# Folding quadcopter with thermal camera

**Who needs it, and why**
- Police, inspection and rescue crews search for people and hot spots from the air, and carry small loads to places they can't reach.
- One person brings the aircraft in a case and gets it ready on rough ground.

**The product**
- An industrial electric quadcopter with a 600 mm motor diagonal. It folds, and carries a thermal camera on a three-axis gimbal.

**Goals**
- Lift a payload of 3 kg, up to 180 mm high, under the body.
- Change the battery with the payload in place.
- Hover for 25 minutes without payload.
- Point the camera from the horizon to straight down, and 90° to either side.
- Unfold without tools.

**Limits**
- Take-off mass without payload: 3.2 kg.
- Folded, without payload, it stands in a case 550 × 400 mm and 420 mm high inside.
- With payload, it takes a 4 g landing on both skids and stands on a 15° slope.
- Outdoor use from -5 to 40 °C, with showers.

**What it must take**
- Battery: 22.2 V, 10 Ah, 76 × 112 × 65 mm, 1.3 kg, with an XT90 plug.
- Thermal camera core: 21 × 21 × 23 mm, with a lens that stands out 17 mm. Two M2 threads, 12 mm apart, are in its back.

**Volume and cost**
- 400 a year.
- A mid-priced professional tool. Cost matters, but less than reliability.
- Processes and suppliers are open.

**Design reasoning**

## What each rotor must lift

I estimate the empty aircraft at 3.53 kg: pack 1.30, body 1.04, four arms 0.68, rotors and blades 0.38, gimbal 0.13. With 3 kg of payload that is 6.53 kg, or 64 N, so each rotor hovers at 16 N. A rotor should give 30 N at 7,600 rpm (estimate, to be tested), which is 120 N in all and 1.9 times the loaded weight.

The other load cases are:

- **Arm:** 30 N at 209 mm from the fold pin, or 6.3 N·m.
- **Landing:** 6.53 × 9.81 × 4 / 2 = 128 N on each skid.

## Getting 600 mm into a 400 mm case

Neighbouring rotors stand 423 mm apart. Propellers of 372 mm leave about 50 mm between discs. At equal thrust, ideal hover power rises as the diameter falls, so 300 mm propellers would need a quarter more.

| Choice | Option | Result at the limits |
|---|---|---|
| Arms | Rigid, propellers off | 423 + 58 mm over the motors = 481 mm: too wide |
| | Swung back beside the body | Front and rear arms want the same line, so they need two levels |
| | **Folded down** | They use the height that the payload needs anyway |
| Blades | Rigid | Folded and upright, a blade reaches 74 mm below the ground; level, two side by side span 492 mm |
| | **Hinged** | Both blades turn up beside the body |
| Pack | On the top deck | Takes the room of receiver, radio and flight controller; the canopy comes off at each change |
| | **In a cage under the body** | Slides out to the rear, above the payload |

## A fold joint that thrust holds shut

Each arm root swings on a hardened 5 mm pin in a milled bracket. The bracket also spaces the two body plates 30 mm apart. Thrust presses the root's heel on a 4 mm stop pin, 16 mm behind the pivot: 6.3 / 0.016 = 390 N. Each fork cheek bears about 2 mm from the bracket's cheek, so the stop pin sees 195 × 2.15 / 6.3 = 67 MPa.

The spring plunger, 10.5 mm under the pivot, therefore carries only the arm's weight and shocks. Two O-rings, squeezed by 22%, brake the arm so that it doesn't drop. I estimate 0.55 N·m against the weight's 0.47, to be tested with aged rings.

## Arm, motor and propeller

The arm is a 20 × 18 mm tube. It is most stressed where it leaves the root, 159 mm from the rotor: 30 × 159 / 270 = 18 MPa. A screw and four pegs enter holes in the tube, so the thrust axis doesn't rely on friction.

The motor drives the propeller directly. Its winding gives 380 rpm/V, or 0.025 N·m/A. If full thrust takes 0.61 N·m, loaded hover takes 0.61 × 16 / 30 = 0.33 N·m, against 0.4 rated and 0.7 peak. A reducer would add weight and wear for nothing. Thrust passes from the bell to the shaft's collar, then to a clip and the lower of two 684 bearings.

## Pack and payload on four posts

The payload screws to four stand-offs on 86 × 90 mm. They sit 11 mm from the cage's posts, so the floor hardly bends. Studs join the posts to the fold brackets, which carry the load on to the arms. The stand-offs lie outside the pack's width, so no payload screw can reach a cell.

## Legs

The payload sets the height. Its seat is 217 mm above the ground, which leaves 37 mm under a 180 mm load. The folded arms clear the ground by about 70 mm.

The legs splay by 17° to a track of 298 mm. At 4 g the leg tube bends most at its bracket: 128 × 78 / 124 = 81 MPa. An aluminium tie joins the two brackets and takes their opposed moments off the bottom plate: 128 × 88 / 72 = 156 MPa in its 3 × 12 mm web.

Foam sleeves touch the ground first. After 2.25 mm of give the tees touch, so on flat ground the thin skid tubes are spared.

On a stone they aren't: 20 N at a skid's tip already gives 20 × 226 / 45 = 100 MPa. Laminate tube breaks at about that stress, and a snapped leg or skid can tip the aircraft over with its rotors turning. Legs and skids are therefore wrapped carbon-fibre tubes, several times as strong, but dearer and 10 g heavier in all.

## Keeping the picture still

Yaw, roll and pitch axes cross in the camera, and a 20 g weight balances the pitch motor about the roll axis. A 5 mm error of balance in the 38 g pitch link costs 0.002 N·m, against 0.02 rated, so small direct motors should do; the twisted loom's drag is still to be measured. Pitch runs from -90° to +30°, which also holds the horizon when the aircraft leans forward.

The loom twists inside hollow shafts. A pin and post stop yaw at ±161°, just beyond the working ±150°, so no hand can wind the loom up. Four silicone balls hang the gimbal from the top plate, with two anti-drop pins.

## Current, leads and air

I expect 15 A in hover and 38 A loaded. Four motors at their 28 A peak draw 112 A, and the electronics up to 2 A more. That is only 5% under the XT90's 120 A peak and above its 90 A rating, so a time limit must be set in the flight controller. Each speed controller lies on a bracket's shelf, which takes its heat.

Motor leads run uncut through the tube. They are gripped at both ends and tied at the bracket. A loop over the pivot holds 61 mm of lead, where the folded arm needs 57. The compass sits in a leg, more than 200 mm from the motor leads.

A 30 mm fan draws air in at the chin and belly and blows it out of hooded louvres in the tail.

## Pieces and processes at 400 a year

| Pieces | Material | Process, and what it asks |
|---|---|---|
| Body, motor, cage and gimbal plates | Phenolic laminate, 2 mm | Routed; rounded inside corners |
| Arm tubes | Phenolic laminate | Sawn; drilled in a jig |
| Leg and skid tubes | Carbon fibre, wrapped | Sawn; leg tubes drilled in a jig |
| Fold brackets, arm roots, leg brackets, leg tie, propeller yokes | Aluminium 6061-T6 | Milled; cutter radii in pockets |
| Motor bases and bells | Aluminium 6061-T6 | Turned, then milled |
| Cage posts | Aluminium 6061-T6 | Sawn hexagon bar, tapped |
| Flux rings; shafts | Steel S235; stainless 420 | Turned; shafts hardened and ground |
| Blades, tube clamps, tees | PA6-GF30 | Moulded; draft and even walls |
| Canopy | ASA | Moulded; one slide for the louvres |
| Gimbal links | Aluminium 5052-H32 | Laser-cut and bent |
| Propeller caps | Aluminium 6061-T6 | Laser-cut |
| Pack guides; skid caps | Acetal; EPDM rubber | Routed; moulded |
| Foam sleeves; battery pad | Foam | Cut |
| Power board, flight controller | FR4 | Etched, placed and coated |

Laminate is about half as dense as aluminium and insulates under the boards. Stators, magnets, bearings, gimbal motors, speed controllers, radios, fan, plungers and fasteners are bought.

## Assembly and service

The bottom plate takes the leg brackets and tie, then four finished arms, the power board and the top plate. Gimbal, cage, legs, canopy and pack follow. Propellers go on last, after the motors have been tested without them. A propeller comes off with two screws. The fan's coiled lead lets the canopy lift off before it is unplugged.

## Check against the brief

- **600 mm diagonal:** met; 598 mm at the propellers.
- **3 kg payload:** to be tested; 1.9 times the loaded weight is estimated.
- **180 mm payload height:** met; 217 mm.
- **Battery change with payload on:** met; the 76 mm pack slides out between posts 80 mm apart, above the payload.
- **25 minutes:** to be tested; 80% of 10 Ah at 15 A gives 32 minutes. Loaded, 38 A leaves only about 13.
- **Camera view:** met in travel, with ±150° of yaw and -90° to +30° of pitch. The front motors stand only about 8° above a level view to the side, so they may enter the picture, and a skid crosses it when the camera looks steeply down to the side. The lens's field must be drawn over the model, and the buyer asked whether these views will do.
- **Unfolding without tools:** met; four plungers, pulled by hand.
- **3.2 kg:** missed; 3.53 kg is estimated. The pack is fixed, so 0.33 of the other 2.23 kg must go before release. Where from is still to be worked out: fold brackets, arm roots, canopy and body plates weigh only 0.52 kg together, so bought parts must get lighter too. The model has none of this saving yet. If it falls short, the buyer must say whether the rest is acceptable.
- **Case:** met; 498 × 315 × 363 mm. Nothing on the aircraft parks the folded rotors, so the case needs a foam holder, which isn't in the model yet.
- **4 g landing:** not assured, and to be tested. On flat ground the leg tie is used hardest, at 156 MPa of the roughly 275 at which it yields. The landing test must include a stone under a skid's tip, where 4 g gives 128 × 226 / 45 = 643 MPa. That is near the carbon tube's limit. The leg bends with 128 × 247 / 124 = 255 MPa, and its drilled holes raise this locally. A leg or skid may therefore still snap there and tip the aircraft over with its rotors turning. The skid tubes must get thicker, the legs stronger at their holes, and the 2 mm bottom plate must be worked out for the 128 × 0.247 = 32 N·m that one leg bracket then puts into it. Radio range must be tested too, as carbon legs can shade the antennas beside them.
- **15° slope:** met at rest. Even with the centre of mass as high as the top plate, it tips sideways only at 24°.
- **-5 to 40 °C and showers:** to be tested. The boards are coated, but the motors are open, with only shields and varnish. The camera core and gimbal motors hang bare too, and need a cover or seals.
- **Battery and camera core:** met; the pack has 78 mm between its guides and 69 mm in height, and the cradle's holes match the core's 12 mm.
- **Price:** not costed; quotes for 400 a year are needed before release.

design.py (build123d, millimetres) builds the pieces and their assembly, and ends with product, the parts list, where each made piece names the folder of its shop programs. Its other words: bodies: what moves as one, the first standing still; joins: how the copies of a body hold; joints: a tree, each at 0 in the pose drawn; stops: copies that meet at the end of a range; cables: drawn only; order: each copy with the way it comes from, and how far; show: about six seconds of the product at work; carries: the load of its use; yearly: how many are made in a year; spec: the ratings, loads, sizes and flows of such a product; drives: what moves each axis; tools: tool points with their payload; balances: it walks, flies, swims or balances; tolerances: datums, sizes and fits that matter, by piece. Part 1 of 3:

FILE: design.py
"""Folding industrial quadcopter, 600 mm motor diagonal, with a thermal camera on a three-axis gimbal. The nose points to -y."""
import functools
import math

from build123d import *


# ---------------------------------------------------------------- sizes
PLATE = 2
CLEAR_M2, CLEAR_M3, NUT_HOLE, INSERT_HOLE = 2.3, 3.2, 4.2, 4
LEAD_IN, PILOT_HOLE = 0.4, 2.3  # the pilot is for 2.9 tapping screws
KEY_HOLE = 3.1  # jig-drilled in the tubes, for the screws and pegs that clock them
SEAT_PLAY = 0.1  # the tubes are used as wrapped, within 0.1 of their size; the pinch screws take up the play
UP = (Align.CENTER, Align.CENTER, Align.MIN)
DOWN = (Align.CENTER, Align.CENTER, Align.MAX)

# body
BELLY_Z = 297
DECK_Z = BELLY_Z + PLATE
BRACKET_H = 30
TOP_Z = DECK_Z + BRACKET_H
ROOF_Z = TOP_Z + PLATE
ARM_ANGLES = (45, 135, 225, 315)
STACK = 30.5  # standard 30.5 mm board pattern

# fold joint: the arm swings down about a level pin
PIVOT_R, PIVOT_Z, DIHEDRAL, FOLD = 95, 315.5, 5, 90
PIVOT_D, STOP_D, DOWEL_L, DOWEL_TIGHT, KNOCK_OUT, PIN_LEAD_IN = 5, 4, 36, 0.02, 2.5, 0.3
STOP_AT = (-16, -6)  # stop pin, along and above the open arm
LOCK_R, LOCK_D, LOCK_PLAY, LOCK_STROKE, LOCK_THREAD, LOCK_PITCH = 10.5, 4, 0.1, 4, 6, 0.75
RING, RING_GROOVE, RING_DEEP = (10, 2), (10.2, 15.2), 1.4  # hard O-rings, stretched on and squeezed by 22%, brake the arm: 0.55 N m against its weight's 0.47
KNUCKLE_W, KNUCKLE_R, KNUCKLE_TOP, HEEL = 24, 14, 12, 17.2
FORK_W, FORK_END, WIRE_BORE, PIN_PLAY = 16, 7, 15, 0.03
BRACKET_W, BRACKET_GAP, BRACKET_BACK, BRACKET_NOSE = 38, 24.3, -29, 10
BRIDGE_T, BRIDGE_END = 6, -19
CHEEK_Y, CHEEK_TOP_X, CHEEK_FOOT_X, CHEEK_THREAD = 15.6, (-25.5, -17), -8, 8
CHEEK_WINDOWS = (((-23.5, -2.5), 8), ((-11.5, -0.5), 6))
CHEEK_H, CHEEK_FLARE = 8.5, (2.8, 0.8)  # the flare leads the O-rings in
SHELF = (32, 20, 2)  # it carries the speed controller, and leads its heat into bracket and arm root
MILL_R = 3.2

# arm
TUBE_D, TUBE_WALL, TUBE_START, TUBE_L = 20, 1, 20, 221
SLEEVE_D, SLEEVE_END, SLEEVE_BORE, BUSH_FLANGE, BUSH_WALL = 23, 50, TUBE_D + SEAT_PLAY, 1, 0.6
ROOT_KEY_AT = 24  # a screw from below enters the tube
LUG_W, LUG_L, LUG_DROP, LUG_SCREW, LUG_BLEND = 11, 11, 20, 15.8, 5.2
SLIT, SLIT_SAW, SLIT_AT = 1.2, 32, (39, -24.4)
MOTOR_AT, CLAMP_PITCH, MOUNT_L = 209, 54, 64
CLAMP_W, CLAMP_H, CLAMP_T, CLAMP_GAP, CLAMP_SCREWS = 33, 14, 8, 0.1, 26.2  # the halves close on each other before they can crush the tube
CLAMP_POCKET, CLAMP_POCKET_AT, CLAMP_PEG = (4.2, 4, 4.4), 8, (3, 1.4)
MOUNT_W, MOTOR_PLATE_W, LEAD_NOTCH = 34, 41, (12, 11)

# motor leads: tied to the fold bracket, and gripped by a grommet in each end of the tube
PHASE_D, PHASE_PITCH, PHASE_BEND = 2.6, 2.7, 8.7  # a 2.2 mm silicone lead in a braided sleeve of its own colour
PHASE_W = 2 * PHASE_PITCH + PHASE_D
SADDLE, SADDLE_X, SADDLE_FLOOR, SADDLE_ROOF, CABLE_TIE_W = (8, PHASE_W, 5), -25.5, 1, 1, 2.5
GROMMET_D, GROMMET_L = 18.5, 5  # the tube's bore squeezes it on the leads
GROMMETS_AT = (ROOT_KEY_AT + KEY_HOLE / 2, MOTOR_AT + CLAMP_PITCH / 2 - KEY_HOLE / 2 - GROMMET_L)  # behind the key screw and behind the outer pegs
# service loop over the pivot pin: x, z and slope. It holds 61 mm of lead between tie and grommet; the way round the pin is 57 when the arm is folded
SERVICE_LOOP = ((-16, 3, 82), (-7.4, 10.6, 0), (3.3, 4.4, -54))

# motor: 5008 outrunner, 24 slots, 28 poles; heights from its foot
MOTOR_PCD, BASE_D, BASE_T, BASE_SCALLOP = 25, 40, 4.5, 7
SHOULDER_D, STATOR_BORE, STATOR_D, STATOR_Z, STATOR_H, BASE_H = 17, 14, 50, 8, 8, 17
SLOTS, POLES, AIR_GAP = 24, 28, 0.4
SHAFT_D, BEARING_D, BEARING_W, BEARING_Z, CLIP_ROOM, BASE_BORE = 4, 9, 4, 2, 17, 7.8  # 684 bearings
CLIP_WAY, SPRING_H = 9, 1  # the clip slides in along a slot; a wave spring under the bell preloads the bearings
BEARING_SEAT = BEARING_D - 0.01  # N7
JOURNAL_D = SHAFT_D - 0.01  # h5: it slides through the 684 bearings' bores of 4 0/-0.008, so no fitting force passes their balls
BELL_BORE = JOURNAL_D - 0.02  # H7: the shaft is pressed into the bell
CLIP_GROOVE, CLIP_T, SHIM_T, COLLAR_D, COLLAR_H, SPIGOT_D, SPIGOT_H = 3.2, 0.6, 0.3, 6, 1.5, 3.96, 3
BELL_D, RING_BORE, RING_Z, RING_TOP, BELL_TOP, WEB_Z = 58, 55.8, 6, 19, 21, 18.5
BOSS_D, SEAT_Z, SEAT_SCREWS = 18, 26.5, 12  # propeller seat: 4 mm spigot, two M3 12 mm apart
SPOKES, SPOKE_W, WINDOW_R, WINDOW_CORNER = 6, 3.5, (12.5, 25), 2.2

# propeller: 372 mm, folding
BLADE_PIVOT, POST_D, YOKE_T, YOKE_GAP, CAP_T = 13, 6, 3.2, 7, 2
YOKE_END_R, YOKE_MID_R, YOKE_BRIDGE = 7, 9.5, 6.2
EYE_D, EYE_H, EYE_BORE, NECK_W, NECK_T, NECK_L = 13, 6.3, 6.2, 12, 4.2, 11
BLADE_EDGE, BLADE_AHEAD, BLADE_BACK = 0.8, 114, 113  # a blade folds until its neck meets the yoke
# from the pivot: distance, leading edge, trailing edge, pitch angle, thickness
BLADE_ROWS = ((33, 18, -23, 23, 3), (90, 14.5, -18, 14, 2.1), (173, 9.5, -9.5, 8, 1.3))

# landing gear
TRACK, SPLAY = 298, 17
SKID_D, SKID_L, LEG_D, LEG_L, LEG_START = 9, 494, 14, 288, 7
FOAM_D, FOAM_BORE, FOAM_L, FOAM_AT = 17, 8, 100, 126
SKID_Z = FOAM_D / 2
END_CAP_D, END_CAP_L, END_CAP_FLOOR = 11.5, 21, 2
TEE_L, TEE_D, TEE_SOCKET_D, TEE_H = 42, 12.5, 18, 29
EAR_Y, EAR_Z, EAR_D = 17, 22, 9  # a screw in each ear enters the leg
LEG_REACH = (BELLY_Z - SKID_Z) / math.cos(math.radians(SPLAY))
HIP_X = TRACK / 2 - LEG_REACH * math.sin(math.radians(SPLAY))
HIP_D, HIP_L, HIP_FLANGE, HIP_W, HIP_IN, HIP_OUT = 19, 34, 8.5, 31, -9.8, 17  # leg bracket
HIP_LUG_W, HIP_BLEND, HIP_BORE, HIP_SOCKET, HIP_PINCH, HIP_SLIT_AT = 10, 4.2, 11, LEG_D + SEAT_PLAY, (13, -28), (22, -29)
HIP_SLIT, HIP_CROSS_SAW, HIP_CROSS_AT = 1.6, 50, (24, -23)  # a cross slit, half way through, frees the collar that the pinch screw closes
HIP_SCREWS = [(x, y) for x in (-2.5, 9.5) for y in (-11.5, 11.5)]
HIP_KEY = 5  # from the leg's top to the screw that enters it
TIE_W, TIE_H, TIE_FOOT, TIE_FOOT_AT = 3, 12, (20, 31, 3), HIP_X + 3.5  # the tie between the legs
COMPASS_D, COMPASS_L, COMPASS_AT, COMPASS_THREAD = 11.6, 18, 100, 6
COMPASS_WAY, COMPASS_WAY_AT = (8, 3.6), (HIP_X, -3.5)  # its plug comes up beside the tie's web

# battery cage
CAGE_W, CAGE_L, CAGE_H, FLOOR_LIP = 100, 124, 73, 2
FLOOR_Z = BELLY_Z - CAGE_H - PLATE
CAGE_POST, POST_FLATS, POST_THREAD, STUD_L = (43, 56), 5.5, 10, 16
TAB_W, TAB_SIDE, TAB_FRONT, TAB_SLOT = 12, 28, 22, 2.2
CORNER_TAB_W, CORNER_TAB_AT = 10, 25  # the front panel's tabs, which stand out through the sides
LATTICE_H, SIDE_CELL, SIDE_CELL_AT, SIDE_BAR, FRONT_CELL, FRONT_BAR = 55, 50, 30, 6, 72, 8
PAYLOAD_HOLES = (86, 90)  # four M3 for a payload of 3 kg, beside the pack so that no screw can reach it
PAYLOAD_POST, PAYLOAD_STUD, PAYLOAD_THREAD = 5, 5, 4  # the payload seats on four stand-offs, 2.6 below the lowest screw head
PAYLOAD_Z = FLOOR_Z - PAYLOAD_POST
PACK, STRAP_W, STRAP_T, STRAP_SLOT_X = (76, 112, 65), 20, 1, 46.1
STRAP_STOP, HOOK_PAD_L, STRAP_TAB = (5, 2), 28, 10  # the girth strap closes on the cage's left side, clear of a payload
PAD, PAD_WINDOW, PAD_CORNER, PAD_T = (76, 106), (40, 88), 4, 2  # the pack slides in free, and a strap draws it down on the pad
PACK_Y, PACK_Z = PLATE - CAGE_L / 2 + PACK[1] / 2, FLOOR_Z + PLATE + PAD_T
GUIDE, GUIDE_PLAY, GUIDE_TAPER, GUIDE_SCREW_Y = (6, 82, 10), 1, (2, 9), 28  # a rail on each side of the pack
GUIDE_X = PACK[0] / 2 + GUIDE_PLAY + GUIDE[0] / 2
PULL_LOOP, PULL_LOOP_Z = (40, 28, 12), 3

# canopy
WALL, RIM_Z, NOSE_Y, TAIL_Y, END_DRAFT, CHIN_Z, CHIN_Y = 1.6, DECK_Z + 0.5, -136, 102, 4, 308, -87
# spine: y, half width and height of the ridge, depth of the panel between the ridges
SPINE_ROWS = ((-140, 27.5, 340, 1.5), (-110, 38, 351, 2), (-80, 43, 357, 2.5), (-45, 46, 361, 3), (-10, 47, 363, 3.5),
              (30, 47, 362, 4), (70, 46, 358.5, 4), (105, 44, 353, 4))
RIDGE_W, BAND_W, BAND_H = 10, 4, 11
SEAM_Y, SEAM_X, SEAM_W, SEAM_DEEP = -47, (35, 50.5, 73), 1, 0.5  # it crosses the ridge, and runs on down the shoulder to the front collar
BROW_W, BROW_Z, BROW_SLOPE = 33, 337.5, 30  # between the ridges the back dips toward the nose
# shoulders: z, x and y of the corners on the diagonals, half width at the middle of a side
DOME_ROWS = ((294, 78, 88.5), (308, 77, 87), (321, 75, 84), (332, 70.5, 78), (341, 62.5, 68), (347, 51, 55), (350, 40, 43))
COLLAR_W, COLLAR_TOP, COLLAR_CORNER, COLLAR_END, COLLAR_LEAN, ARM_SLOT = 46, 336.5, 16, 118, 8, 25.6
CUFF_AT, CUFF_H, CUFF_DRAFT = 104, 0.6, 1.5  # a raised band ends each collar
LOCK_NOTCH = 12.6
NOSE_SCREW, TAIL_SCREW, CANOPY_BOSS_D, BOSS_DEEP = (22, -126.5), (22, 91), 8, (11, 19)  # bosses, screwed from below
VENT_WIDTHS, VENT_H, VENT_PITCH, HOOD_T = (16, 24, 27, 24, 16), 3.2, 4.8, 1.2  # louvres in the tail, each under a hood against rain
FAN, FAN_Z, FAN_SCREWS = (30, 30, 7), 331, 24  # standard 30 mm fan, behind the louvres

# gimbal: distances from the camera's centre
GIMBAL_Y, CAMERA_Z, GIMBAL_ROOM = -104, 281, 42  # the bottom plate is cut back to this radius, so that the gimbal can sway
CAMERA_W, CAMERA_L, LENS_D, LENS_L = 21, 23, 18, 17
SERVO_D, SERVO_CASE, SERVO_OUT, SERVO_BORE, SERVO_PCD = 23, 8, 4, 5, 11
SERVO_L, SERVO_SLOT = SERVO_CASE + SERVO_OUT, (4.4, 3)  # the loom enters the hollow shaft by a slot in the foot
LINK_T, LINK_R, LINK_W = 2, 2, 18
LOOM_BUSH_WALL, LOOM_BUSH_FLANGE = 0.3, 6.4  # it keeps the twisting loom off each link's cut edge
CRADLE_X, CAMERA_SCREWS = 12.5, 12
ROLL_ARM_X, ROLL_ARM_Y = CRADLE_X + LINK_T + SERVO_L, 20
YAW_ARM_Y, YAW_ARM_Z, YAW_KNEE = ROLL_ARM_Y + LINK_T + SERVO_L, 24, 12
WEIGHT_D, WEIGHT_L, WEIGHT_AT, WEIGHT_TRIM = 13, 18, (-24, 3), 4  # it balances the pitch motor about the roll axis, and is trimmed in a slot
SENSOR = (12, 12, 3)  # the inertial sensor on the camera
DAMPER_H, DAMPER_D, DAMPER_NECK, DAMPER_AT = 8, 11, 5.5, (20, 12.5)
DAMPER_BORE, DAMPER_LIP, TETHER_D, TETHER_HEAD, TETHER_PLAY = 3, 1.5, 2, (7, 1.5), 2.5  # two anti-drop pins
GIMBAL_PLATE_Z = TOP_Z - DAMPER_H - PLATE
# a pin on the yaw arm meets a post under the gimbal plate just beyond the working range, so that no hand can wind up the loom
YAW_RANGE, YAW_STOP_D, YAW_STOP_R, YAW_STOP_ANGLE, YAW_PIN_L, YAW_POST_L = 150, 5, 15, 21, 5, 10
YAW_STOP = round(180 - 2 * math.degrees(math.asin(YAW_STOP_D / 2 / YAW_STOP_R)), 1)

# electrics
BOARD_T, POWER_POST, CONTROL_POST = 1.6, 18, 8
POWER_Z, CONTROL_Z = DECK_Z + POWER_POST, ROOF_Z + CONTROL_POST
POWER_W, POWER_CORNER, TONGUE_W, TONGUE_END, TONGUE_POST = 70, 14, 44, 84, (16, 76)
CONTROL_W = 52
ESC, ESC_AT, ESC_Z, ESC_PLUG_Y = (30, 18, 7), 50, DECK_Z + SHELF[2], 14
PHASE_PLUG, PHASE_PLUG_AT = (12, 5.2, 11), 48  # MR30 connector, on top of the speed controller
OUTLET, OUTLET_AT, OUTLET_L = (10.2, 5.2, 12), 39.5, 10  # XT30 connector, on each corner of the power board
OUTLET_PINS_AT, OUTLET_PITCH, OUTLET_PIN = 31.5, 5, 1.9
ANCHORS_AT, ANCHOR_PITCH, ANCHOR_HOLE = OUTLET_PINS_AT + 5, 11, 1  # the two anchor legs of the XT30PW-F
SUPPLY_D, SUPPLY_ASIDE = 2.8, 18  # each speed controller's two leads run as a pair round one side of it
INLET_Y, INLET, INLET_PITCH, INLET_PIN, INLET_GRIP = 71, (21, 10, 20), 10.9, 5.8, 16  # XT90 connector
SWITCH_AT, SWITCH_HOLE, ANTENNA_AT, ANTENNA_HOLE = (72, -26), 7.1, (72, 26), 6.4
GNSS, GNSS_Y = (36, 36, 11), -60
RADIO, RADIO_Y, RADIO_PLUG_Y, RADIO_FIN = (44, 44, 16), 60, 44, 7
MODEM, MODEM_X = (20, 40, 7), -49
STEADY, STEADY_Y = (26, 20, 6), -49  # gimbal controller
STATUS, STATUS_Y, STATUS_WINDOW, STATUS_PLUG_X = (26, 14, 6), 91, (20, 8), -18  # lamp, buzzer and service port, in the belly
COMPASS_PLUG_Y, FAN_PLUG_Y = -16.7, 18.5  # on the flight controller's right edge
FAN_COIL_R, FAN_COIL_PITCH, FAN_COIL_TURNS = 6, 3, 4  # the fan's lead is coiled and 240 long, so the canopy lifts right off before it is unplugged
PLUG_X, PLUG_H, PLUG_PITCH = 9, 2.2, 1.25  # JST GH sockets on the boards' edges


# ---------------------------------------------------------------- helpers
def turned(point, degrees):
    c, s = math.cos(math.radians(degrees)), math.sin(math.radians(degrees))
    return (point[0] * c - point[1] * s, point[0] * s + point[1] * c)


def pair(point):
    return [(side * point[0], point[1]) for side in (1, -1)]


def four(point):
    return [(sx * point[0], sy * point[1]) for sy in (1, -1) for sx in (1, -1)]


def both_halves(half):
    """A closed outline from its half on the +x side."""
    return list(half) + [(-p[0], *p[1:]) for p in reversed(half) if p[0]]


def outline(points, radius=0):
    """A face through the corners (x, y) or (x, y, radius), each rounded."""
    corners, ends = [Vector(p[0], p[1]) for p in points], []
    for k, corner in enumerate(corners):
        r = points[k][2] if len(points[k]) > 2 else radius
        back, on = (corners[k - 1] - corner).normalized(), (corners[(k + 1) % len(corners)] - corner).normalized()
        half = math.acos(back.dot(on)) / 2
        ends.append((corner + back * (r / math.tan(half)), corner + (back + on).normalized() * (r / math.sin(half) - r), corner + on * (r / math.tan(half)), r))
    edges = []
    for k, (a, middle, b, r) in enumerate(ends):
        edges += [Edge.make_three_point_arc(a, middle, b)] if r else []
        edges.append(Edge.make_line(b, ends[(k + 1) % len(ends)][0]))
    face = Face(Wire(edges))
    return face if face.normal_at().Z > 0 else -face


def inset(points, by):
    """The corners of an anticlockwise outline, moved in; their radii follow."""
    corners, moved = [Vector(p[0], p[1]) for p in points], []
    for k, corner in enumerate(corners):
        a, b = (corner - corners[k - 1]).normalized(), (corners[(k + 1) % len(corners)] - corner).normalized()
        normals = Vector(-a.Y, a.X), Vector(-b.Y, b.X)
        place = corner + (normals[0] + normals[1]) * (by / (1 + normals[0].dot(normals[1])))
        moved.append((place.X, place.Y, points[k][2] and points[k][2] - math.copysign(by, a.cross(b).Z)))
    return moved


def revolved(points):
    """A half section (radius, z), ready to revolve about Z."""
    return Plane.XZ * outline(points)


def along_y(face, half_width):
    """A side view (x, z) as a solid that reaches half_width to each side."""
    return Solid.extrude(Plane.XZ.offset(half_width) * face, (0, 2 * half_width, 0))


def keyhole(diameter, lug_width, lug_reach, blend):
    """A sleeve with a pinch lug toward +x."""
    with BuildSketch() as sketch:
        Circle(diameter / 2)
        Rectangle(lug_reach, lug_width, align=(Align.MIN, Align.CENTER))
        fillet(sketch.vertices().filter_by(lambda v: 0 < v.X < lug_reach - 1 and abs(v.Y) > 1), blend)
        fillet(sketch.vertices().group_by(Axis.X)[-1], 1.5)
    return sketch.sketch


def flat_piece(sketch, thickness=PLATE):
    with BuildPart() as piece:
        extrude(sketch, thickness, dir=(0, 0, 1))
    return piece.part


def on_arms(points):
    """Points given from the body's centre along and across an arm, for all four arms."""
    return [turned(p, a) for a in ARM_ANGLES for p in points]


STACK_HOLES = four((STACK / 2, STACK / 2))
POWER_HOLES = STACK_HOLES + pair(TONGUE_POST)
POST_ON_ARM = turned(CAGE_POST, -ARM_ANGLES[0])
BRIDGE_HOLES = [(POST_ON_ARM[0] - PIVOT_R, side * POST_ON_ARM[1]) for side in (1, -1)]
FOOT_HOLES = [(CHEEK_FOOT_X, side * CHEEK_Y) for side in (1, -1)]
HEAD_HOLES = [(x, side * CHEEK_Y) for x in CHEEK_TOP_X for side in (1, -1)]
HIP_HOLES = [(side * (HIP_X + x), y) for side in (1, -1) for x, y in HIP_SCREWS]
DAMPER_HOLES = [(x, GIMBAL_Y + y) for x, y in four(DAMPER_AT)]
CLAMP_HOLES = four((CLAMP_PITCH / 2, CLAMP_SCREWS / 2))
MOTOR_HOLES = [turned((MOTOR_PCD / 2, 0), 45 + 90 * k) for k in range(4)]
SERVO_HOLES = [(0, side * SERVO_PCD / 2) for side in (1, -1)]
STOP_PIN = turned(STOP_AT, DIHEDRAL)
LOCK_HOLES = [turned((0, -LOCK_R), a - DIHEDRAL) for a in (0, FOLD)]
LUG_AT = (SLEEVE_END - LUG_L / 2, -LUG_SCREW)
GUIDE_HOLES = four((GUIDE_X, GUIDE_SCREW_Y))
FAN_HOLES = four((FAN_SCREWS / 2, FAN_SCREWS / 2))
ANTENNA_HOLES = [p for p in four(ANTENNA_AT) if p != SWITCH_AT]  # the link radio has two, at opposite corners of the cage; the third is the modem's
COMPASS_WAYS = [turned(COMPASS_WAY_AT, a) for a in (0, 180)]  # the tie has two, and fits either way round
YAW_PIN_AT, YAW_POST_AT = (turned((YAW_STOP_R, 0), YAW_STOP_ANGLE + a) for a in (0, -90))  # on the yaw arm, and opposite it on the gimbal plate
TAIL_FACE = Pos(0, TAIL_Y, RIM_Z) * Rot(END_DRAFT - 90, 0, 0) * Pos(0, (RIM_Z - FAN_Z) / math.cos(math.radians(END_DRAFT)), 0)  # Z looks out of the tail, at the fan's centre
BRACKET_FOOT, BRACKET_HEAD = DECK_Z - PIVOT_Z, TOP_Z - PIVOT_Z


def from_pivot(points):
    return on_arms([(PIVOT_R + x, y) for x, y in points])


def tab_slots():
    """The slots that the cage's panels stand in."""
    with BuildSketch() as sketch:
        with Locations(*four((CAGE_W / 2 - PLATE / 2, TAB_SIDE))):
            SlotCenterToCenter(TAB_W - 0.6, TAB_SLOT, rotation=90)
        with Locations(*pair((TAB_FRONT, PLATE / 2 - CAGE_L / 2))):
            SlotCenterToCenter(TAB_W - 0.6, TAB_SLOT)
    return sketch.sketch


# ---------------------------------------------------------------- body plates
def make_bottom_plate():
    slot, finger, reach, root = 12.4, 20.5, PIVOT_R + BRACKET_NOSE, PIVOT_R - 14.5
    fork = [(86, -finger - 1, 6), (reach, -finger, 2), (reach, -slot, 1.5), (root, -slot, 1.5), (root, slot, 1.5), (reach, slot, 1.5), (reach, finger, 2), (86, finger + 1, 6)]
    front, rear = ([(*turned(p, a), p[2]) for p in fork] for a in (ARM_ANGLES[3], ARM_ANGLES[0]))
    half = [(24, -65, 10), *front, (86.5, -18, 30), (86.5, 18, 30), *rear, (38, TAIL_Y - 1, 10)]
    with BuildSketch() as plan:
        add(outline(both_halves(half)))
        add(tab_slots(), mode=Mode.SUBTRACT)
        with Locations(*from_pivot(BRIDGE_HOLES + FOOT_HOLES), *HIP_HOLES, *POWER_HOLES):
            Circle(CLEAR_M3 / 2, mode=Mode.SUBTRACT)
        with Locations(*ANTENNA_HOLES):
            Circle(ANTENNA_HOLE / 2, mode=Mode.SUBTRACT)
        with Locations(COMPASS_WAY_AT):
            SlotOverall(*COMPASS_WAY, mode=Mode.SUBTRACT)
        with Locations(SWITCH_AT):
            Circle(SWITCH_HOLE / 2, mode=Mode.SUBTRACT)
        with Locations((0, INLET_Y)):
            RectangleRounded(INLET[0] + 2, INLET[1] + 2, 1.5, mode=Mode.SUBTRACT)
        with Locations((0, GIMBAL_Y)):
            Circle(GIMBAL_ROOM, mode=Mode.SUBTRACT)
        with Locations((0, STATUS_Y)):
            RectangleRounded(*STATUS_WINDOW, 2, mode=Mode.SUBTRACT)
        with Locations(*pair(TAIL_SCREW)):  # the way to the canopy's tail screws
            Circle(4, mode=Mode.SUBTRACT)
        # cooling air, which comes in over the pack
        for at, size in (((0, 0), (20, 20)), ((0, 42), (28, 24)), ((0, -29), (22, 14)), *[(p, (16, 22)) for p in pair((36, 0))]):
            with Locations(at):
                RectangleRounded(*size, 4, mode=Mode.SUBTRACT)
    return flat_piece(plan.sketch)


def make_top_plate():
    ear = [(82, -BRACKET_W / 2 - 0.5, 3), (82, BRACKET_W / 2 + 0.5, 3)]
    front, rear = ([(*turned(p, a), p[2]) for p in ear] for a in (ARM_ANGLES[3], ARM_ANGLES[0]))
    half = [(NOSE_SCREW[0] + 5, NOSE_SCREW[1] - 4.5, 3), (29, -84, 12), *front, (62, -26, 12), (62, 26, 12), *rear, (TAIL_SCREW[0] + 5, 74, 6),
            (TAIL_SCREW[0] + 5, TAIL_SCREW[1] + 5, 4), (TAIL_SCREW[0] - 5, TAIL_SCREW[1] + 5, 4), (TAIL_SCREW[0] - 5, 84, 4)]
    with BuildSketch() as plan:
        add(outline(both_halves(half)))
        with Locations(*from_pivot(HEAD_HOLES)):
            Circle(CLEAR_M3 / 2, mode=Mode.SUBTRACT)
        with Locations(*STACK_HOLES):
            Circle(NUT_HOLE / 2, mode=Mode.SUBTRACT)
        with Locations(*pair(NOSE_SCREW)):
            Circle(1.8, mode=Mode.SUBTRACT)
        with Locations(*pair(TAIL_SCREW)):
            SlotOverall(4.8, 3.6, rotation=90, mode=Mode.SUBTRACT)  # long, for the moulding's shrinkage
        with Locations(*DAMPER_HOLES):
            Circle(DAMPER_NECK / 2, mode=Mode.SUBTRACT)
        # cable ways
        RectangleRounded(20, 20, 4, mode=Mode.SUBTRACT)
        with Locations((44, 0)):
            RectangleRounded(22, 40, 4, mode=Mode.SUBTRACT)
        with Locations(*pair((32, RADIO_PLUG_Y - 3))):
            RectangleRounded(14, 18, 4, mode=Mode.SUBTRACT)
        with Locations(*pair((32, -38))):
            RectangleRounded(18, 18, 4, mode=Mode.SUBTRACT)
        with Locations((0, -31), (0, 29)):
            RectangleRounded(34, 12, 4, mode=Mode.SUBTRACT)
        # lightening
        for at, size in (((0, GNSS_Y), (22, 22)), ((0, RADIO_Y), (28, 28)), ((MODEM_X, 0), (10, 28)), ((-30, 0), (14, 36))):
            with Locations(at):
                RectangleRounded(*size, 4, mode=Mode.SUBTRACT)
    return flat_piece(plan.sketch)


# ---------------------------------------------------------------- canopy
def spine(wall):
    """The raised back with its two ridges, from nose to tail."""
    sections = []
    for y, x, z, sunk in SPINE_ROWS:
        panel = x - RIDGE_W - 4
        half = [(x + BAND_W + 1.5, RIM_Z - 10, 0), (x + BAND_W, z - BAND_H, 5), (x, z - 0.6, 3), (x - RIDGE_W, z, 3), (panel, z - sunk, 1.5), (0, z - sunk + 0.08 * panel, 100)]
        sections.append((Plane.XZ.offset(-y) * outline(inset(both_halves(half), wall))).outer_wire())
    lean = 80 * math.tan(math.radians(END_DRAFT))
    ends = [(NOSE_Y + wall - lean / 4, RIM_Z - 20), (TAIL_Y - wall + lean / 4, RIM_Z - 20), (TAIL_Y - wall - lean, RIM_Z + 80), (NOSE_Y + wall + lean, RIM_Z + 80)]
    with BuildPart() as back:
        add(Solid.make_loft(sections))
        extrude(Plane.YZ * outline(ends), 100, both=True, mode=Mode.INTERSECT)
    return back.part


def brow(wall):
    """What the dip takes off the nose."""
    slope = Pos(0, NOSE_Y + (BROW_Z - RIM_Z) * math.tan(math.radians(END_DRAFT)), BROW_Z) * Rot(BROW_SLOPE, 0, 0)
    with BuildPart() as cut:
        with BuildSketch(Plane(slope).offset(-wall)):
            Rectangle(BROW_W + 2 * wall, 80)
        extrude(amount=10, taper=-15)
    return cut.part


def shoulders(wall):
    """The four bulging sides, which meet in a crease over each arm."""
    sections = []
    for k, (z, corner, middle) in enumerate(DOME_ROWS):
        below, above = DOME_ROWS[max(k - 1, 0)], DOME_ROWS[min(k + 1, len(DOME_ROWS) - 1)]
        slope = math.atan2(below[2] - above[2], above[0] - below[0])
        z, corner, middle = z - wall * math.sin(slope), corner - 0.8 * wall * math.cos(slope), middle - wall * math.cos(slope)
        side = ((corner, -corner), (middle, 0), (corner, corner))
        sections.append(Wire([Edge.make_three_point_arc(*[(*turned(p, 90 * n), z) for p in side]) for n in range(4)]))
    return Solid.make_loft(sections)


def collar(wall, start=70, proud=0):
    """The arch over one fold joint, along +x."""
    half = [(COLLAR_W / 2 + 0.3, RIM_Z - 10, 0), (COLLAR_W / 2 - 1.3, COLLAR_TOP, COLLAR_CORNER)]
    lean, draft = (math.tan(math.radians(a)) for a in (COLLAR_LEAN, CUFF_DRAFT))
    side = [(start - 15 * draft, RIM_Z - 15), (COLLAR_END - wall + 15 * lean, RIM_Z - 15), (COLLAR_END - wall - 50 * lean, RIM_Z + 50), (start + 50 * draft, RIM_Z + 50)]
    with BuildPart() as arch:
        extrude(Plane.YZ * outline(inset(both_halves(half), wall - proud)), COLLAR_END + 10, dir=(1, 0, 0))
        add(along_y(outline(side), COLLAR_W), mode=Mode.INTERSECT)
        fillet(arch.faces().sort_by(Axis.X)[-1].edges().sort_by(Axis.Z)[1:], 3 - wall)
    return arch.part


def notch(width, centre_z):
    """A slot that is round at the top and opens downward, with draft."""
    half = [(width / 2 + 0.025 * (centre_z - RIM_Z + 12), RIM_Z - 12, 0), (width / 2 - 0.0125 * width, centre_z + width / 2, width / 2 - 0.6)]
    return outline(both_halves(half))


VENTS = [(width, FAN_Z + VENT_PITCH * (k - len(VENT_WIDTHS) // 2)) for k, width in enumerate(VENT_WIDTHS)]


def hoods():
    """They stand out of the leaning tail as far as its rim does."""
    with BuildPart() as eaves:
        with BuildSketch(Plane.XZ.offset(-TAIL_Y)):
            for width, z in VENTS:
                with Locations((0, z + VENT_PITCH / 2)):
                    RectangleRounded(width, HOOD_T, 0.4)
        extrude(amount=4, taper=-1)
    return eaves.part


@functools.cache
def canopy_skin():
    """The canopy as a solid, as the mould's cavity forms it."""
    start, knee, end = SEAM_X
    with BuildPart() as seam:
        with BuildSketch(Plane.XY.offset(COLLAR_TOP - 3)):
            with BuildLine():
                Polyline((start, SEAM_Y), (knee, SEAM_Y), (end, SEAM_Y + knee - end))
                offset(amount=SEAM_W / 2)
            make_face()
            mirror(about=Plane.YZ)
        extrude(amount=35)
        add([spine(SEAM_DEEP), shoulders(SEAM_DEEP)], mode=Mode.SUBTRACT)
    with BuildPart() as skin:
        add(spine(0))
        ends = skin.faces().filter_by(GeomType.PLANE).filter_by(lambda f: abs(f.normal_at().Y) > 0.9)
        fillet([e for f in ends for e in f.edges() if e.center().Z > RIM_Z], 1.4)
        add(shoulders(0))
        add([seam.part, brow(0)], mode=Mode.SUBTRACT)
        with PolarLocations(0, 4, ARM_ANGLES[0]):
            add(collar(0) + collar(0, CUFF_AT, CUFF_H))
        add(hoods())
        split(bisect_by=Plane.XY.offset(RIM_Z))
    return skin.part


@functools.cache
def canopy_room():
    """The room under the canopy, with its openings, as the mould's core forms it."""
    with BuildPart() as room:
        add(spine(WALL))
        add(brow(WALL), mode=Mode.SUBTRACT)
        add(shoulders(WALL))
        with PolarLocations(0, 4, ARM_ANGLES[0]):
            add(collar(WALL) + collar(WALL, CUFF_AT + WALL, CUFF_H))
        for screw_at, deep in zip((NOSE_SCREW, TAIL_SCREW), BOSS_DEEP):
            for x, y in pair(screw_at):
                with Locations((x, y, ROOF_Z)):
                    Cone(CANOPY_BOSS_D / 2, CANOPY_BOSS_D / 2 + 0.35, 30, align=UP, mode=Mode.SUBTRACT)
                extrude(Pos(x, y + math.copysign(6, y), ROOF_Z) * outline([(-0.7, -6), (0.7, -6), (0.7, 6), (-0.7, 6)]), 30, taper=-0.7, mode=Mode.SUBTRACT)
                revolve(Pos(x, y, ROOF_Z) * revolved([(0, -1), (INSERT_HOLE / 2, -1), (INSERT_HOLE / 2, 4.5), (INSERT_HOLE / 2 - 0.2, deep), (0, deep)]), Axis((x, y, 0), (0, 0, 1)))
        for angle in ARM_ANGLES:
            add(Rot(0, 0, angle) * Solid.extrude(Plane.YZ.offset(COLLAR_END - 10) * notch(ARM_SLOT, PIVOT_Z + 1.8), (14, 0, 0)))
            add(Rot(0, 0, angle) * Pos(PIVOT_R, lock_side(angle) * 29, 0) * along_y(notch(LOCK_NOTCH, PIVOT_Z - LOCK_R), 12))
        chin = [(NOSE_Y - 5, RIM_Z - 3), (CHIN_Y + 1.5, RIM_Z - 3), (CHIN_Y - 4, CHIN_Z, 3), (NOSE_Y - 5, CHIN_Z)]
        extrude(Plane.YZ * outline(chin), 50.5, both=True)
    return room.part


def lock_side(angle):
    """Each lock's knob is on the cheek that faces the body's side."""
    return -1 if angle % 180 < 90 else 1


def louvres():
    """The fan draws air in at the chin and the belly, over the boards and the radio's fins, and blows it out here."""
    with BuildPart() as slots:
        with BuildSketch(Plane.XZ.offset(-TAIL_Y - 1)):
            for width, z in VENTS:
                with Locations((0, z)):
                    SlotOverall(width, VENT_H)
            for x, y in FAN_HOLES:
                with Locations((x, (TAIL_FACE * Pos(x, y)).position.Z)):
                    Circle(CLEAR_M3 / 2)
        extrude(amount=7)
    return slots.part


def make_canopy():
    with BuildPart() as canopy:
        add(canopy_skin())
        add(canopy_room(), mode=Mode.SUBTRACT)
        add(louvres(), mode=Mode.SUBTRACT)
    return canopy.part


# ---------------------------------------------------------------- fold joint
def cheek_corners():
    """The side view, from the nose's foot over the top to the back."""
    return [(BRACKET_NOSE, BRACKET_FOOT), (BRACKET_NOSE, CHEEK_H, 4), (-8.5, CHEEK_H, 8.5), (-13, BRACKET_HEAD), (BRACKET_BACK, BRACKET_HEAD)]


def bracket_channel(back, corner):
    """The room between the cheeks, from back to beyond their flared noses."""
    half, (long, deep) = BRACKET_GAP / 2, CHEEK_FLARE
    side = [(back, half, corner), (BRACKET_NOSE - long, half, 0), (BRACKET_NOSE + 4 * long, half + 5 * deep, corner)]
    return outline([(x, -y, r) for x, y, r in side] + side[::-1])


def make_fold_bracket():
    with BuildPart() as bracket:
        add(along_y(outline([(BRACKET_BACK, BRACKET_FOOT), *cheek_corners()]), BRACKET_W / 2))
        extrude(Pos(0, 0, BRACKET_FOOT + BRIDGE_T) * bracket_channel(BRACKET_BACK - 1, 0), BRACKET_H, mode=Mode.SUBTRACT)
        extrude(bracket_channel(BRIDGE_END, MILL_R), BRACKET_H, both=True, mode=Mode.SUBTRACT)
        with Locations((BRACKET_BACK, 0, BRACKET_FOOT)):
            Box(*SHELF, align=(Align.MAX, Align.CENTER, Align.MIN))
        for (x, z), d in (((0, 0), PIVOT_D - DOWEL_TIGHT), (STOP_PIN, STOP_D - DOWEL_TIGHT)):
            with Locations(Plane((x, BRACKET_W / 2, z), z_dir=(0, 1, 0))):
                CounterSinkHole(d / 2, d / 2 + PIN_LEAD_IN, (BRACKET_W + DOWEL_L) / 2, 90)  # the dowel stops on the hole's floor
                Hole(KNOCK_OUT / 2)
        with Locations(*[Plane((0, side * BRACKET_W / 2, -LOCK_R), z_dir=(0, side, 0)) for side in (1, -1)]):
            CounterSinkHole(LOCK_THREAD / 2, LOCK_THREAD / 2 + PIN_LEAD_IN, BRACKET_W / 2, 90)
        for (x, z), d in CHEEK_WINDOWS:
            with Locations(Plane((x, 0, z), z_dir=(0, 1, 0))):
                Hole(d / 2)
        with Locations(*[(x, y, BRACKET_HEAD) for x, y in HEAD_HOLES]):
            Hole(1.5, CHEEK_THREAD)
        with Locations(*[(x, y, BRACKET_FOOT) for x, y in FOOT_HOLES + BRIDGE_HOLES + [(SADDLE_X, 0)]]):
            Cylinder(1.5, CHEEK_THREAD, align=UP, mode=Mode.SUBTRACT)
    return bracket.part


def root_side():
    """The heel lands on the stop pin when the arm is open, the flat underside when it is folded."""
    heel, neck = STOP_AT[1] + STOP_D / 2, -SLEEVE_D / 2 - 0.1
    lug = SLEEVE_END - LUG_L
    with BuildSketch() as side:
        add(outline([(-HEEL, heel), (0, heel), (0, -KNUCKLE_R), (ROOT_KEY_AT + 3.5, -KNUCKLE_R), (ROOT_KEY_AT + 7, neck, MILL_R), (lug, neck, MILL_R), (lug, -LUG_DROP), (SLEEVE_END, -LUG_DROP),
                     (SLEEVE_END, KNUCKLE_TOP), (-7, KNUCKLE_TOP, 6), (-HEEL, 1, 3)]))
        add(Face(Wire([Edge.make_line((0, 0), (-KNUCKLE_R, 0)), Edge.make_circle(KNUCKLE_R, start_angle=180, end_angle=270), Edge.make_line((0, -KNUCKLE_R), (0, 0))])))
        fillet(side.vertices().sort_by_distance((-KNUCKLE_R, heel))[0], MILL_R)
    return side.sketch.face()


def root_end():
    return keyhole(SLEEVE_D, LUG_W, LUG_DROP, LUG_BLEND)


ROOT_END_PLANE = Plane((0, 0, 0), x_dir=(0, 0, -1), z_dir=(1, 0, 0))


def make_arm_root():
    with BuildPart() as root:
        with Locations((KNUCKLE_R, 0, 0)):
            Box(40, KNUCKLE_W, 50, align=(Align.MAX, Align.CENTER, Align.CENTER))
        extrude(ROOT_END_PLANE.offset(KNUCKLE_R) * root_end(), SLEEVE_END - KNUCKLE_R, dir=(1, 0, 0))
        add(along_y(root_side(), KNUCKLE_W), mode=Mode.INTERSECT)
        with Locations((FORK_END, 0, 0)):
            Box(40, FORK_W, 50, align=(Align.MAX, Align.CENTER, Align.CENTER), mode=Mode.SUBTRACT)
        with Locations(ROOT_END_PLANE.offset(SLEEVE_END)):
            Hole(SLEEVE_BORE / 2, SLEEVE_END - TUBE_START + BUSH_FLANGE)
            Cone(SLEEVE_BORE / 2, SLEEVE_BORE / 2 + LEAD_IN, LEAD_IN, align=DOWN, mode=Mode.SUBTRACT)
            Hole(WIRE_BORE / 2, SLEEVE_END - FORK_END + 1)
        with Locations(*[Plane((0, side * KNUCKLE_W / 2, 0), z_dir=(0, side, 0)) for side in (1, -1)]):
            CounterSinkHole((PIVOT_D + PIN_PLAY) / 2, PIVOT_D / 2 + PIN_LEAD_IN, KNUCKLE_W / 2, 90)
        with Locations((ROOT_KEY_AT, 0, 0)):
            Cylinder(1.5, KNUCKLE_R, align=DOWN, mode=Mode.SUBTRACT)
        with BuildSketch(Plane.XZ):
            with Locations(*LOCK_HOLES):
                Circle((LOCK_D + LOCK_PLAY) / 2)
            with Locations(LUG_AT):
                Circle(1.5)
        extrude(amount=KNUCKLE_W, both=True, mode=Mode.SUBTRACT)
        with BuildSketch(*[Plane.XZ.offset(side * KNUCKLE_W / 2) for side in (1, -1)]):
            Circle(RING_GROOVE[1] / 2)
            Circle(RING_GROOVE[0] / 2, mode=Mode.SUBTRACT)
        extrude(amount=RING_DEEP, both=True, mode=Mode.SUBTRACT)
        with Locations(Plane((LUG_AT[0], 0, LUG_AT[1]), z_dir=(0, 1, 0))):
            Cylinder(CLEAR_M3 / 2, LUG_W, align=UP, mode=Mode.SUBTRACT)
        with BuildSketch(Plane.XZ):
            with Locations((SLIT_AT[0] + 20, SLIT_AT[1])):
                SlotCenterToCenter(40, SLIT_SAW)
        extrude(amount=SLIT / 2, both=True, mode=Mode.SUBTRACT)
    return root.part


def make_cable_bush():
    """The tube's end, on z = 0, shuts its flange in; the motor's plug passes through it."""
    r, flange, long = WIRE_BORE / 2 - 0.1, TUBE_D / 2 - 0.25, TUBE_START - FORK_END
    with BuildPart() as bush:
        revolve(revolved([(r - BUSH_WALL, -long, 0.3), (r, -long, 0.2), (r, -BUSH_FLANGE), (flange, -BUSH_FLANGE), (flange, 0), (r - BUSH_WALL, 0, 0.8)]), Axis.Z)
    return bush.part


def make_lead_grommet():
    """It is slit, to go round the three leads."""
    with BuildPart() as grommet:
        Cylinder(GROMMET_D / 2, GROMMET_L, align=UP)
        chamfer(grommet.edges().filter_by(GeomType.CIRCLE), 0.8)
        with BuildSketch():
            SlotOverall(PHASE_W, PHASE_D, rotation=90)
            Rectangle(GROMMET_D, 0.2, align=(Align.MAX, Align.CENTER))
        extrude(amount=GROMMET_L, mode=Mode.SUBTRACT)
    return grommet.part


def make_tie_saddle():
    """The tie passes through it, over the screw's head; the leads lie on top, along X."""
    with BuildPart() as saddle:
        Box(*SADDLE, align=UP)
        fillet(saddle.faces().sort_by(Axis.Z)[-1].edges().filter_by(Axis.Y), 1)
        with Locations((0, 0, SADDLE[2])):
            CounterBoreHole(CLEAR_M3 / 2, 3, SADDLE[2] - SADDLE_FLOOR)
        with Locations((0, 0, SADDLE[2] - SADDLE_ROOF)):
            Box(CABLE_TIE_W + 0.3, SADDLE[1], STRAP_T + 0.2, align=DOWN, mode=Mode.SUBTRACT)
    return saddle.part


def make_cable_tie():
    """Round the saddle's roof, whose top is y = 0, and the three leads."""
    x, foot = PHASE_W / 2 + STRAP_T, -SADDLE_ROOF - STRAP_T
    with BuildPart() as tie:
        add(band(both_halves([(x, foot, STRAP_T + 0.1), (x, PHASE_D + STRAP_T, PHASE_D / 2 + STRAP_T)]), CABLE_TIE_W))
        with Locations((x - STRAP_T / 2, 0, CABLE_TIE_W / 2)):
            Box(3.5, 3.5, 4.5, align=(Align.MIN, Align.CENTER, Align.CENTER))
    return tie.part


def make_friction_ring():
    with BuildPart() as ring:
        Torus(sum(RING) / 2, RING[1] / 2)
    return ring.part


def make_lock_body():
    """Index plunger, M6 x 0.75; the thread's end is at z = 0."""
    cheek = (BRACKET_W - BRACKET_GAP) / 2
    with BuildPart() as body:
        Cylinder(LOCK_THREAD / 2, cheek, align=UP)
        with BuildSketch(Plane.XY.offset(cheek)):
            RegularPolygon(4, 6, major_radius=False)
        extrude(amount=3)
        with Locations((0, 0, cheek + 3)):
            Cylinder(3.5, 6, align=UP)
        Hole(LOCK_D / 2 + 0.02)
    return body.part


def make_lock_pin():
    top = (BRACKET_W - BRACKET_GAP) / 2 + 9
    tip = 0.6 - LOCK_STROKE
    with BuildPart() as pin:
        revolve(revolved([(0, tip), (LOCK_D / 2 - 0.3, tip), (LOCK_D / 2, tip + 0.3), (LOCK_D / 2, top), (3.5, top), (3.5, top + 3, 1), (5.5, top + 4.5, 0.8), (5.5, top + 7.5, 1), (0, top + 7.5)]), Axis.Z)
    return pin.part


# ---------------------------------------------------------------- arm and motor mount
def tube(diameter, bore, length, keys=()):
    """keys: the height and direction of each hole through its wall."""
    with BuildPart() as piece:
        Cylinder(diameter / 2, length, align=UP)
        Hole(bore / 2)
        for z, angle in keys:
            with Locations(Plane((0, 0, z), z_dir=(*turned((1, 0), angle), 0))):
                Cylinder(KEY_HOLE / 2, diameter, align=UP, mode=Mode.SUBTRACT)
    return piece.part


ARM_KEYS = [(ROOT_KEY_AT - TUBE_START, 0)] + [(MOTOR_AT - TUBE_START + x, angle) for x, _ in pair((CLAMP_PITCH / 2, 0)) for angle in (0, 180)]


def make_arm_tube():
    return tube(TUBE_D, TUBE_D - 2 * TUBE_WALL, TUBE_L, ARM_KEYS)


def clamp_holes():
    """The screws' holes, and two pockets in the back that keep the walls even."""
    with BuildPart() as holes:
        with BuildSketch(Plane.XY.offset(CLAMP_H)):
            with Locations(*[(0, side * CLAMP_POCKET_AT) for side in (1, -1)]):
                RectangleRounded(*CLAMP_POCKET[:2], 0.8)
        extrude(amount=-CLAMP_POCKET[2], taper=1.5)
        with Locations(*[(0, side * CLAMP_SCREWS / 2, 0) for side in (1, -1)]):
            Cone(CLEAR_M3 / 2 - 0.05, CLEAR_M3 / 2 + 0.08, CLAMP_H, align=UP)
    return holes.part


def make_tube_clamp():
    """One half; the tube runs along X, the plate lies on top."""
    with BuildPart() as clamp:
        with BuildSketch(Plane.XY.offset(CLAMP_H)):
            RectangleRounded(CLAMP_T, CLAMP_W, 1.5)
        extrude(amount=CLAMP_GAP - CLAMP_H, taper=0.6)
        Cylinder(TUBE_D / 2, 2 * CLAMP_T, rotation=(0, 90, 0), mode=Mode.SUBTRACT)
        add(clamp_holes(), mode=Mode.SUBTRACT)
        with Locations((0, 0, TUBE_D / 2 - CLAMP_PEG[1])):  # the peg clocks the motor on the tube
            Cylinder(CLAMP_PEG[0] / 2, 2 * CLAMP_PEG[1], align=UP)
        chamfer(clamp.edges().filter_by(GeomType.CIRCLE).sort_by_distance((0, 0, 0)).filter_by(lambda e: abs(e.radius - CLAMP_PEG[0] / 2) < 0.01)[0], PIN_LEAD_IN)
    return clamp.part

def make_motor_plate():
    end = MOUNT_L / 2 + 0.5
    with BuildSketch() as plan:
        side = [(end, MOUNT_W / 2 + 0.5, 3), (19, MOUNT_W / 2 + 0.5, 8), (10, MOTOR_PLATE_W / 2, 12)]
        add(outline(both_halves([(x, -y, r) for x, y, r in reversed(side)] + side)))
        with Locations((end, 0)):
            RectangleRounded(2 * LEAD_NOTCH[1], LEAD_NOTCH[0], 3, mode=Mode.SUBTRACT)  # the phase leads turn up here
        with Locations(*CLAMP_HOLES):
            Circle(NUT_HOLE / 2, mode=Mode.SUBTRACT)
        with Locations(*MOTOR_HOLES):
            Circle(CLEAR_M3 / 2, mode=Mode.SUBTRACT)
        Circle(5, mode=Mode.SUBTRACT)
    return flat_piece(plan.sketch)


def make_mount_plate():
    with BuildSketch() as plan:
        RectangleRounded(MOUNT_L, MOUNT_W, 3)
        with Locations(*CLAMP_HOLES):
            Circle(CLEAR_M3 / 2, mode=Mode.SUBTRACT)
        with Locations(*pair((13.5, 0))):
            RectangleRounded(16, 22, 5, mode=Mode.SUBTRACT)
        with Locations((0, 8), (0, -8)):
            Circle(2.5, mode=Mode.SUBTRACT)
    return flat_piece(plan.sketch)


# ---------------------------------------------------------------- motor
def base_outside():
    return [(STATOR_BORE / 2 - LEAD_IN, BASE_H), (STATOR_BORE / 2, BASE_H - LEAD_IN), (STATOR_BORE / 2, STATOR_Z), (SHOULDER_D / 2, STATOR_Z), (SHOULDER_D / 2, BASE_T),
            (BASE_D / 2 - 1, BASE_T), (BASE_D / 2, BASE_T - 1), (BASE_D / 2, 0)]


def base_scallops():
    with BuildSketch() as sketch:
        with PolarLocations(BASE_D / 2 - 1, 4):
            Circle(BASE_SCALLOP)
    return sketch.sketch


def make_motor_base():
    seat, bore = BEARING_SEAT / 2, BASE_BORE / 2
    inside = [(CLIP_ROOM / 2, 0), (CLIP_ROOM / 2, BEARING_Z), (seat + 0.3, BEARING_Z), (seat, BEARING_Z + 0.3), (seat, BEARING_Z + BEARING_W), (bore, BEARING_Z + BEARING_W),
              (bore, BASE_H - BEARING_W), (seat, BASE_H - BEARING_W), (seat, BASE_H - 0.3), (seat + 0.3, BASE_H)]
    with BuildPart() as base:
        revolve(revolved(base_outside() + inside), Axis.Z)
        extrude(base_scallops(), BASE_T, mode=Mode.SUBTRACT)
        Box(BASE_D / 2, CLIP_WAY, BEARING_Z, align=(Align.MAX, Align.CENTER, Align.MIN), mode=Mode.SUBTRACT)
        with Locations(*MOTOR_HOLES):
            Hole(1.5)
    return base.part


def bell_top():
    return [(BOSS_D / 2 - LEAD_IN, SEAT_Z), (BOSS_D / 2, SEAT_Z - LEAD_IN), (BOSS_D / 2, BELL_TOP + 2), (BOSS_D / 2 + 2, BELL_TOP), (BELL_D / 2 - 0.8, BELL_TOP), (BELL_D / 2, BELL_TOP - 0.8), (BELL_D / 2, RING_TOP)]


BELL_SPIGOT, BELL_LIP, BELL_NOSE = RING_BORE - 0.04, 53, 5.4
LIP_Z, NOSE_Z = RING_TOP - 2.6, BASE_H + SPRING_H


def bell_windows():
    with BuildSketch() as sketch:
        Circle(WINDOW_R[1])
        Circle(WINDOW_R[0], mode=Mode.SUBTRACT)
        with PolarLocations(BELL_D / 3, SPOKES):
            Rectangle(BELL_D / 2, SPOKE_W, mode=Mode.SUBTRACT)
        fillet([v for v in sketch.vertices()], WINDOW_CORNER)
    return sketch.sketch


def make_motor_bell():
    """With its shaft, ring and magnets it is spun and balanced, by putty inside the lip."""
    bore = BELL_BORE / 2
    under = [(BELL_SPIGOT / 2, RING_TOP), (BELL_SPIGOT / 2, LIP_Z + 0.3), (BELL_SPIGOT / 2 - 0.3, LIP_Z), (BELL_LIP / 2, LIP_Z), (BELL_LIP / 2, WEB_Z), (BELL_NOSE / 2, WEB_Z), (BELL_NOSE / 2, NOSE_Z),
             (bore, NOSE_Z), (bore, SEAT_Z - COLLAR_H), (COLLAR_D / 2 + 0.1, SEAT_Z - COLLAR_H), (COLLAR_D / 2 + 0.1, SEAT_Z)]
    with BuildPart() as bell:
        revolve(revolved(bell_top() + under), Axis.Z)
        extrude(bell_windows(), SEAT_Z, mode=Mode.SUBTRACT)
        with Locations(*pair((SEAT_SCREWS / 2, 0))):
            Hole(1.5)
    return bell.part


def make_flux_ring():
    outer, inner = BELL_D / 2, RING_BORE / 2
    with BuildPart() as ring:
        revolve(revolved([(inner, RING_Z), (outer - 0.6, RING_Z), (outer, RING_Z + 0.6), (outer, RING_TOP), (inner + 0.3, RING_TOP), (inner, RING_TOP - 0.3)]), Axis.Z)
    return ring.part


SHAFT_FOOT, SHIM_Z = -0.5, BEARING_Z - SHIM_T
GROOVE_Z = SHIM_Z - CLIP_T - 0.05


def make_motor_shaft():
    r, top, collar = JOURNAL_D / 2, SEAT_Z + SPIGOT_H, SEAT_Z - COLLAR_H
    with BuildPart() as shaft:
        revolve(revolved([(0, SHAFT_FOOT), (r - 0.3, SHAFT_FOOT), (r, SHAFT_FOOT + 0.3), (r, GROOVE_Z), (CLIP_GROOVE / 2, GROOVE_Z), (CLIP_GROOVE / 2, SHIM_Z), (r, SHIM_Z), (r, collar),
                          (COLLAR_D / 2, collar), (COLLAR_D / 2, SEAT_Z), (SPIGOT_D / 2, SEAT_Z), (SPIGOT_D / 2, top - LEAD_IN), (SPIGOT_D / 2 - LEAD_IN, top), (0, top)]), Axis.Z)
    return shaft.part


TOOTH_W, TOOTH_ROOT, TOOTH_TIP = 2, 15.5, 1.2


def make_stator_core():
    with BuildPart() as core:
        with BuildSketch(Plane.XY.offset(STATOR_Z)):
            Circle(STATOR_D / 2)
            Circle(STATOR_D / 2 - TOOTH_TIP, mode=Mode.SUBTRACT)
            with PolarLocations(STATOR_D / 2, SLOTS, 180 / SLOTS):
                Rectangle(4, 1.4, mode=Mode.SUBTRACT)
            with PolarLocations((TOOTH_ROOT + STATOR_D / 2 - TOOTH_TIP) / 2, SLOTS):
                Rectangle(STATOR_D / 2 - TOOTH_ROOT, TOOTH_W)
            Circle(TOOTH_ROOT)
            with PolarLocations(11, 6):
                Circle(2.2, mode=Mode.SUBTRACT)
            Circle(STATOR_BORE / 2 + 0.015, mode=Mode.SUBTRACT)
        extrude(amount=STATOR_H)
    return core.part


def make_stator_winding():
    """One coil round each tooth, linked by a ring under them."""
    with BuildPart() as coil:
        with BuildSketch(Plane.YZ.offset(TOOTH_ROOT + 0.7)):
            with Locations((0, STATOR_Z + STATOR_H / 2)):
                RectangleRounded(4, STATOR_H + 3.6, 1.6)
                Rectangle(TOOTH_W + 0.1, STATOR_H + 0.1, mode=Mode.SUBTRACT)
        extrude(amount=7)
    with BuildPart() as winding:
        with Locations((0, 0, STATOR_Z - 2.2)):
            Cylinder(TOOTH_ROOT + 3, 1.2, align=UP)
        Hole(TOOTH_ROOT)
        with PolarLocations(0, SLOTS):
            add(coil.part)
    return winding.part


def make_magnet_ring():
    with BuildPart() as magnets:
        with BuildSketch(Plane.XY.offset(STATOR_Z)):
            Circle(RING_BORE / 2 - 0.03)
            Circle(STATOR_D / 2 + AIR_GAP, mode=Mode.SUBTRACT)
            with PolarLocations(STATOR_D / 2 + 0.8, POLES):
                Rectangle(2.8, 1.6, mode=Mode.SUBTRACT)
        extrude(amount=STATOR_H)
    return magnets.part


# ---------------------------------------------------------------- propeller
def yoke_plan():
    lean = math.degrees(math.asin((YOKE_MID_R - YOKE_END_R) / BLADE_PIVOT))
    mid, end = turned((0, YOKE_MID_R), -lean), turned((0, YOKE_END_R), -lean)
    with BuildSketch() as plan:
        with BuildLine():
            ThreePointArc((-mid[0], mid[1]), (0, YOKE_MID_R), mid)
            ThreePointArc((-mid[0], -mid[1]), (0, -YOKE_MID_R), (mid[0], -mid[1]))
            for s in (1, -1):
                x = s * (BLADE_PIVOT + end[0])
                ThreePointArc((x, end[1]), (s * (BLADE_PIVOT + YOKE_END_R), 0), (x, -end[1]))
                Line((s * mid[0], mid[1]), (x, end[1]))
                Line((s * mid[0], -mid[1]), (x, -end[1]))
        make_face()
    return plan.sketch


def yoke_posts():
    with BuildSketch() as plan:
        SlotCenterToCenter(SEAT_SCREWS, YOKE_BRIDGE, rotation=90)
        with Locations(*pair((BLADE_PIVOT, 0))):
            Circle(POST_D / 2)
    return plan.sketch


SEAT_HOLES = [(0, side * SEAT_SCREWS / 2) for side in (1, -1)]


def make_prop_yoke():
    with BuildPart() as yoke:
        extrude(yoke_plan(), YOKE_T, dir=(0, 0, 1))
        extrude(yoke_posts(), YOKE_T + YOKE_GAP)
        Hole(SHAFT_D / 2)
        with Locations(*SEAT_HOLES):
            Hole(CLEAR_M3 / 2)
        with Locations(*pair((BLADE_PIVOT, 0))):
            Hole(1.5)
    return yoke.part


def make_prop_cap():
    with BuildSketch() as plan:
        add(yoke_plan())
        with Locations(*SEAT_HOLES, *pair((BLADE_PIVOT, 0))):
            Circle(1.7, mode=Mode.SUBTRACT)
    return flat_piece(plan.sketch, CAP_T)


def aerofoil(x, lead, trail, pitch, thick, edge=BLADE_EDGE):
    """A flat-bottomed section, thickest at a third of the chord."""
    slope = math.tan(math.radians(pitch))
    at = lambda part, rise: Vector(x, lead + (trail - lead) * part, (lead + (trail - lead) * part) * slope + rise)
    back = [at(part, edge / 2 + (thick - edge) * rise) for part, rise in ((0, 0), (0.1, 0.65), (0.33, 1), (0.66, 0.68), (1, 0))]
    under = at(1, -edge / 2), at(0, -edge / 2)
    return Wire([Edge.make_spline(back, parameters=[0, 0.13, 0.35, 0.67, 1]), Edge.make_line(back[-1], under[0]), Edge.make_line(*under), Edge.make_line(under[1], back[0])])


def make_blade_ccw():
    """Blades are weighed and paired to 0.02 g, and each propeller is trimmed on a balancing spindle."""
    neck = [aerofoil(x, NECK_W / 2, -NECK_W / 2, 0, NECK_T, NECK_T - 0.4) for x in (0, NECK_L)]
    with BuildPart() as blade:
        add(Solid.make_loft(neck + [aerofoil(*BLADE_ROWS[0])], ruled=True))
        add(Solid.make_loft([aerofoil(*row) for row in BLADE_ROWS]))
        revolve(revolved([(0, -EYE_H / 2), (EYE_D / 2 - 0.1, -EYE_H / 2), (EYE_D / 2, 0), (EYE_D / 2 - 0.1, EYE_H / 2), (0, EYE_H / 2)]), Axis.Z)
        Hole(EYE_BORE / 2)
    return blade.part


def make_blade_cw():
    with BuildPart() as blade:
        add(mirror(make_blade_ccw(), Plane.XZ, mode=Mode.PRIVATE))
    return blade.part


# ---------------------------------------------------------------- landing gear
LEG_KEYS = [(EAR_Z - LEG_START, 90), (EAR_Z - LEG_START, 270), (LEG_L - HIP_KEY, 0), (COMPASS_AT, 90)]  # the last holds the compass, and airs the other leg


def make_leg_tube():
    return tube(LEG_D, LEG_D - 2 * TUBE_WALL, LEG_L, LEG_KEYS)


def make_compass():
    """A screw through the leg's wall, along +Y at z = 0, holds it and sets its heading."""
    with BuildPart() as compass:
        Cylinder(COMPASS_D / 2, COMPASS_L)
        chamfer(compass.edges().filter_by(GeomType.CIRCLE), 0.8)
        with Locations(Plane((0, COMPASS_D / 2, 0), z_dir=(0, 1, 0))):
            Hole(1.5, COMPASS_THREAD)
    return compass.part


def make_skid_tube():
    return tube(SKID_D, SKID_D - 2 * TUBE_WALL, SKID_L)


def make_foam_sleeve():
    return tube(FOAM_D, FOAM_BORE, FOAM_L)
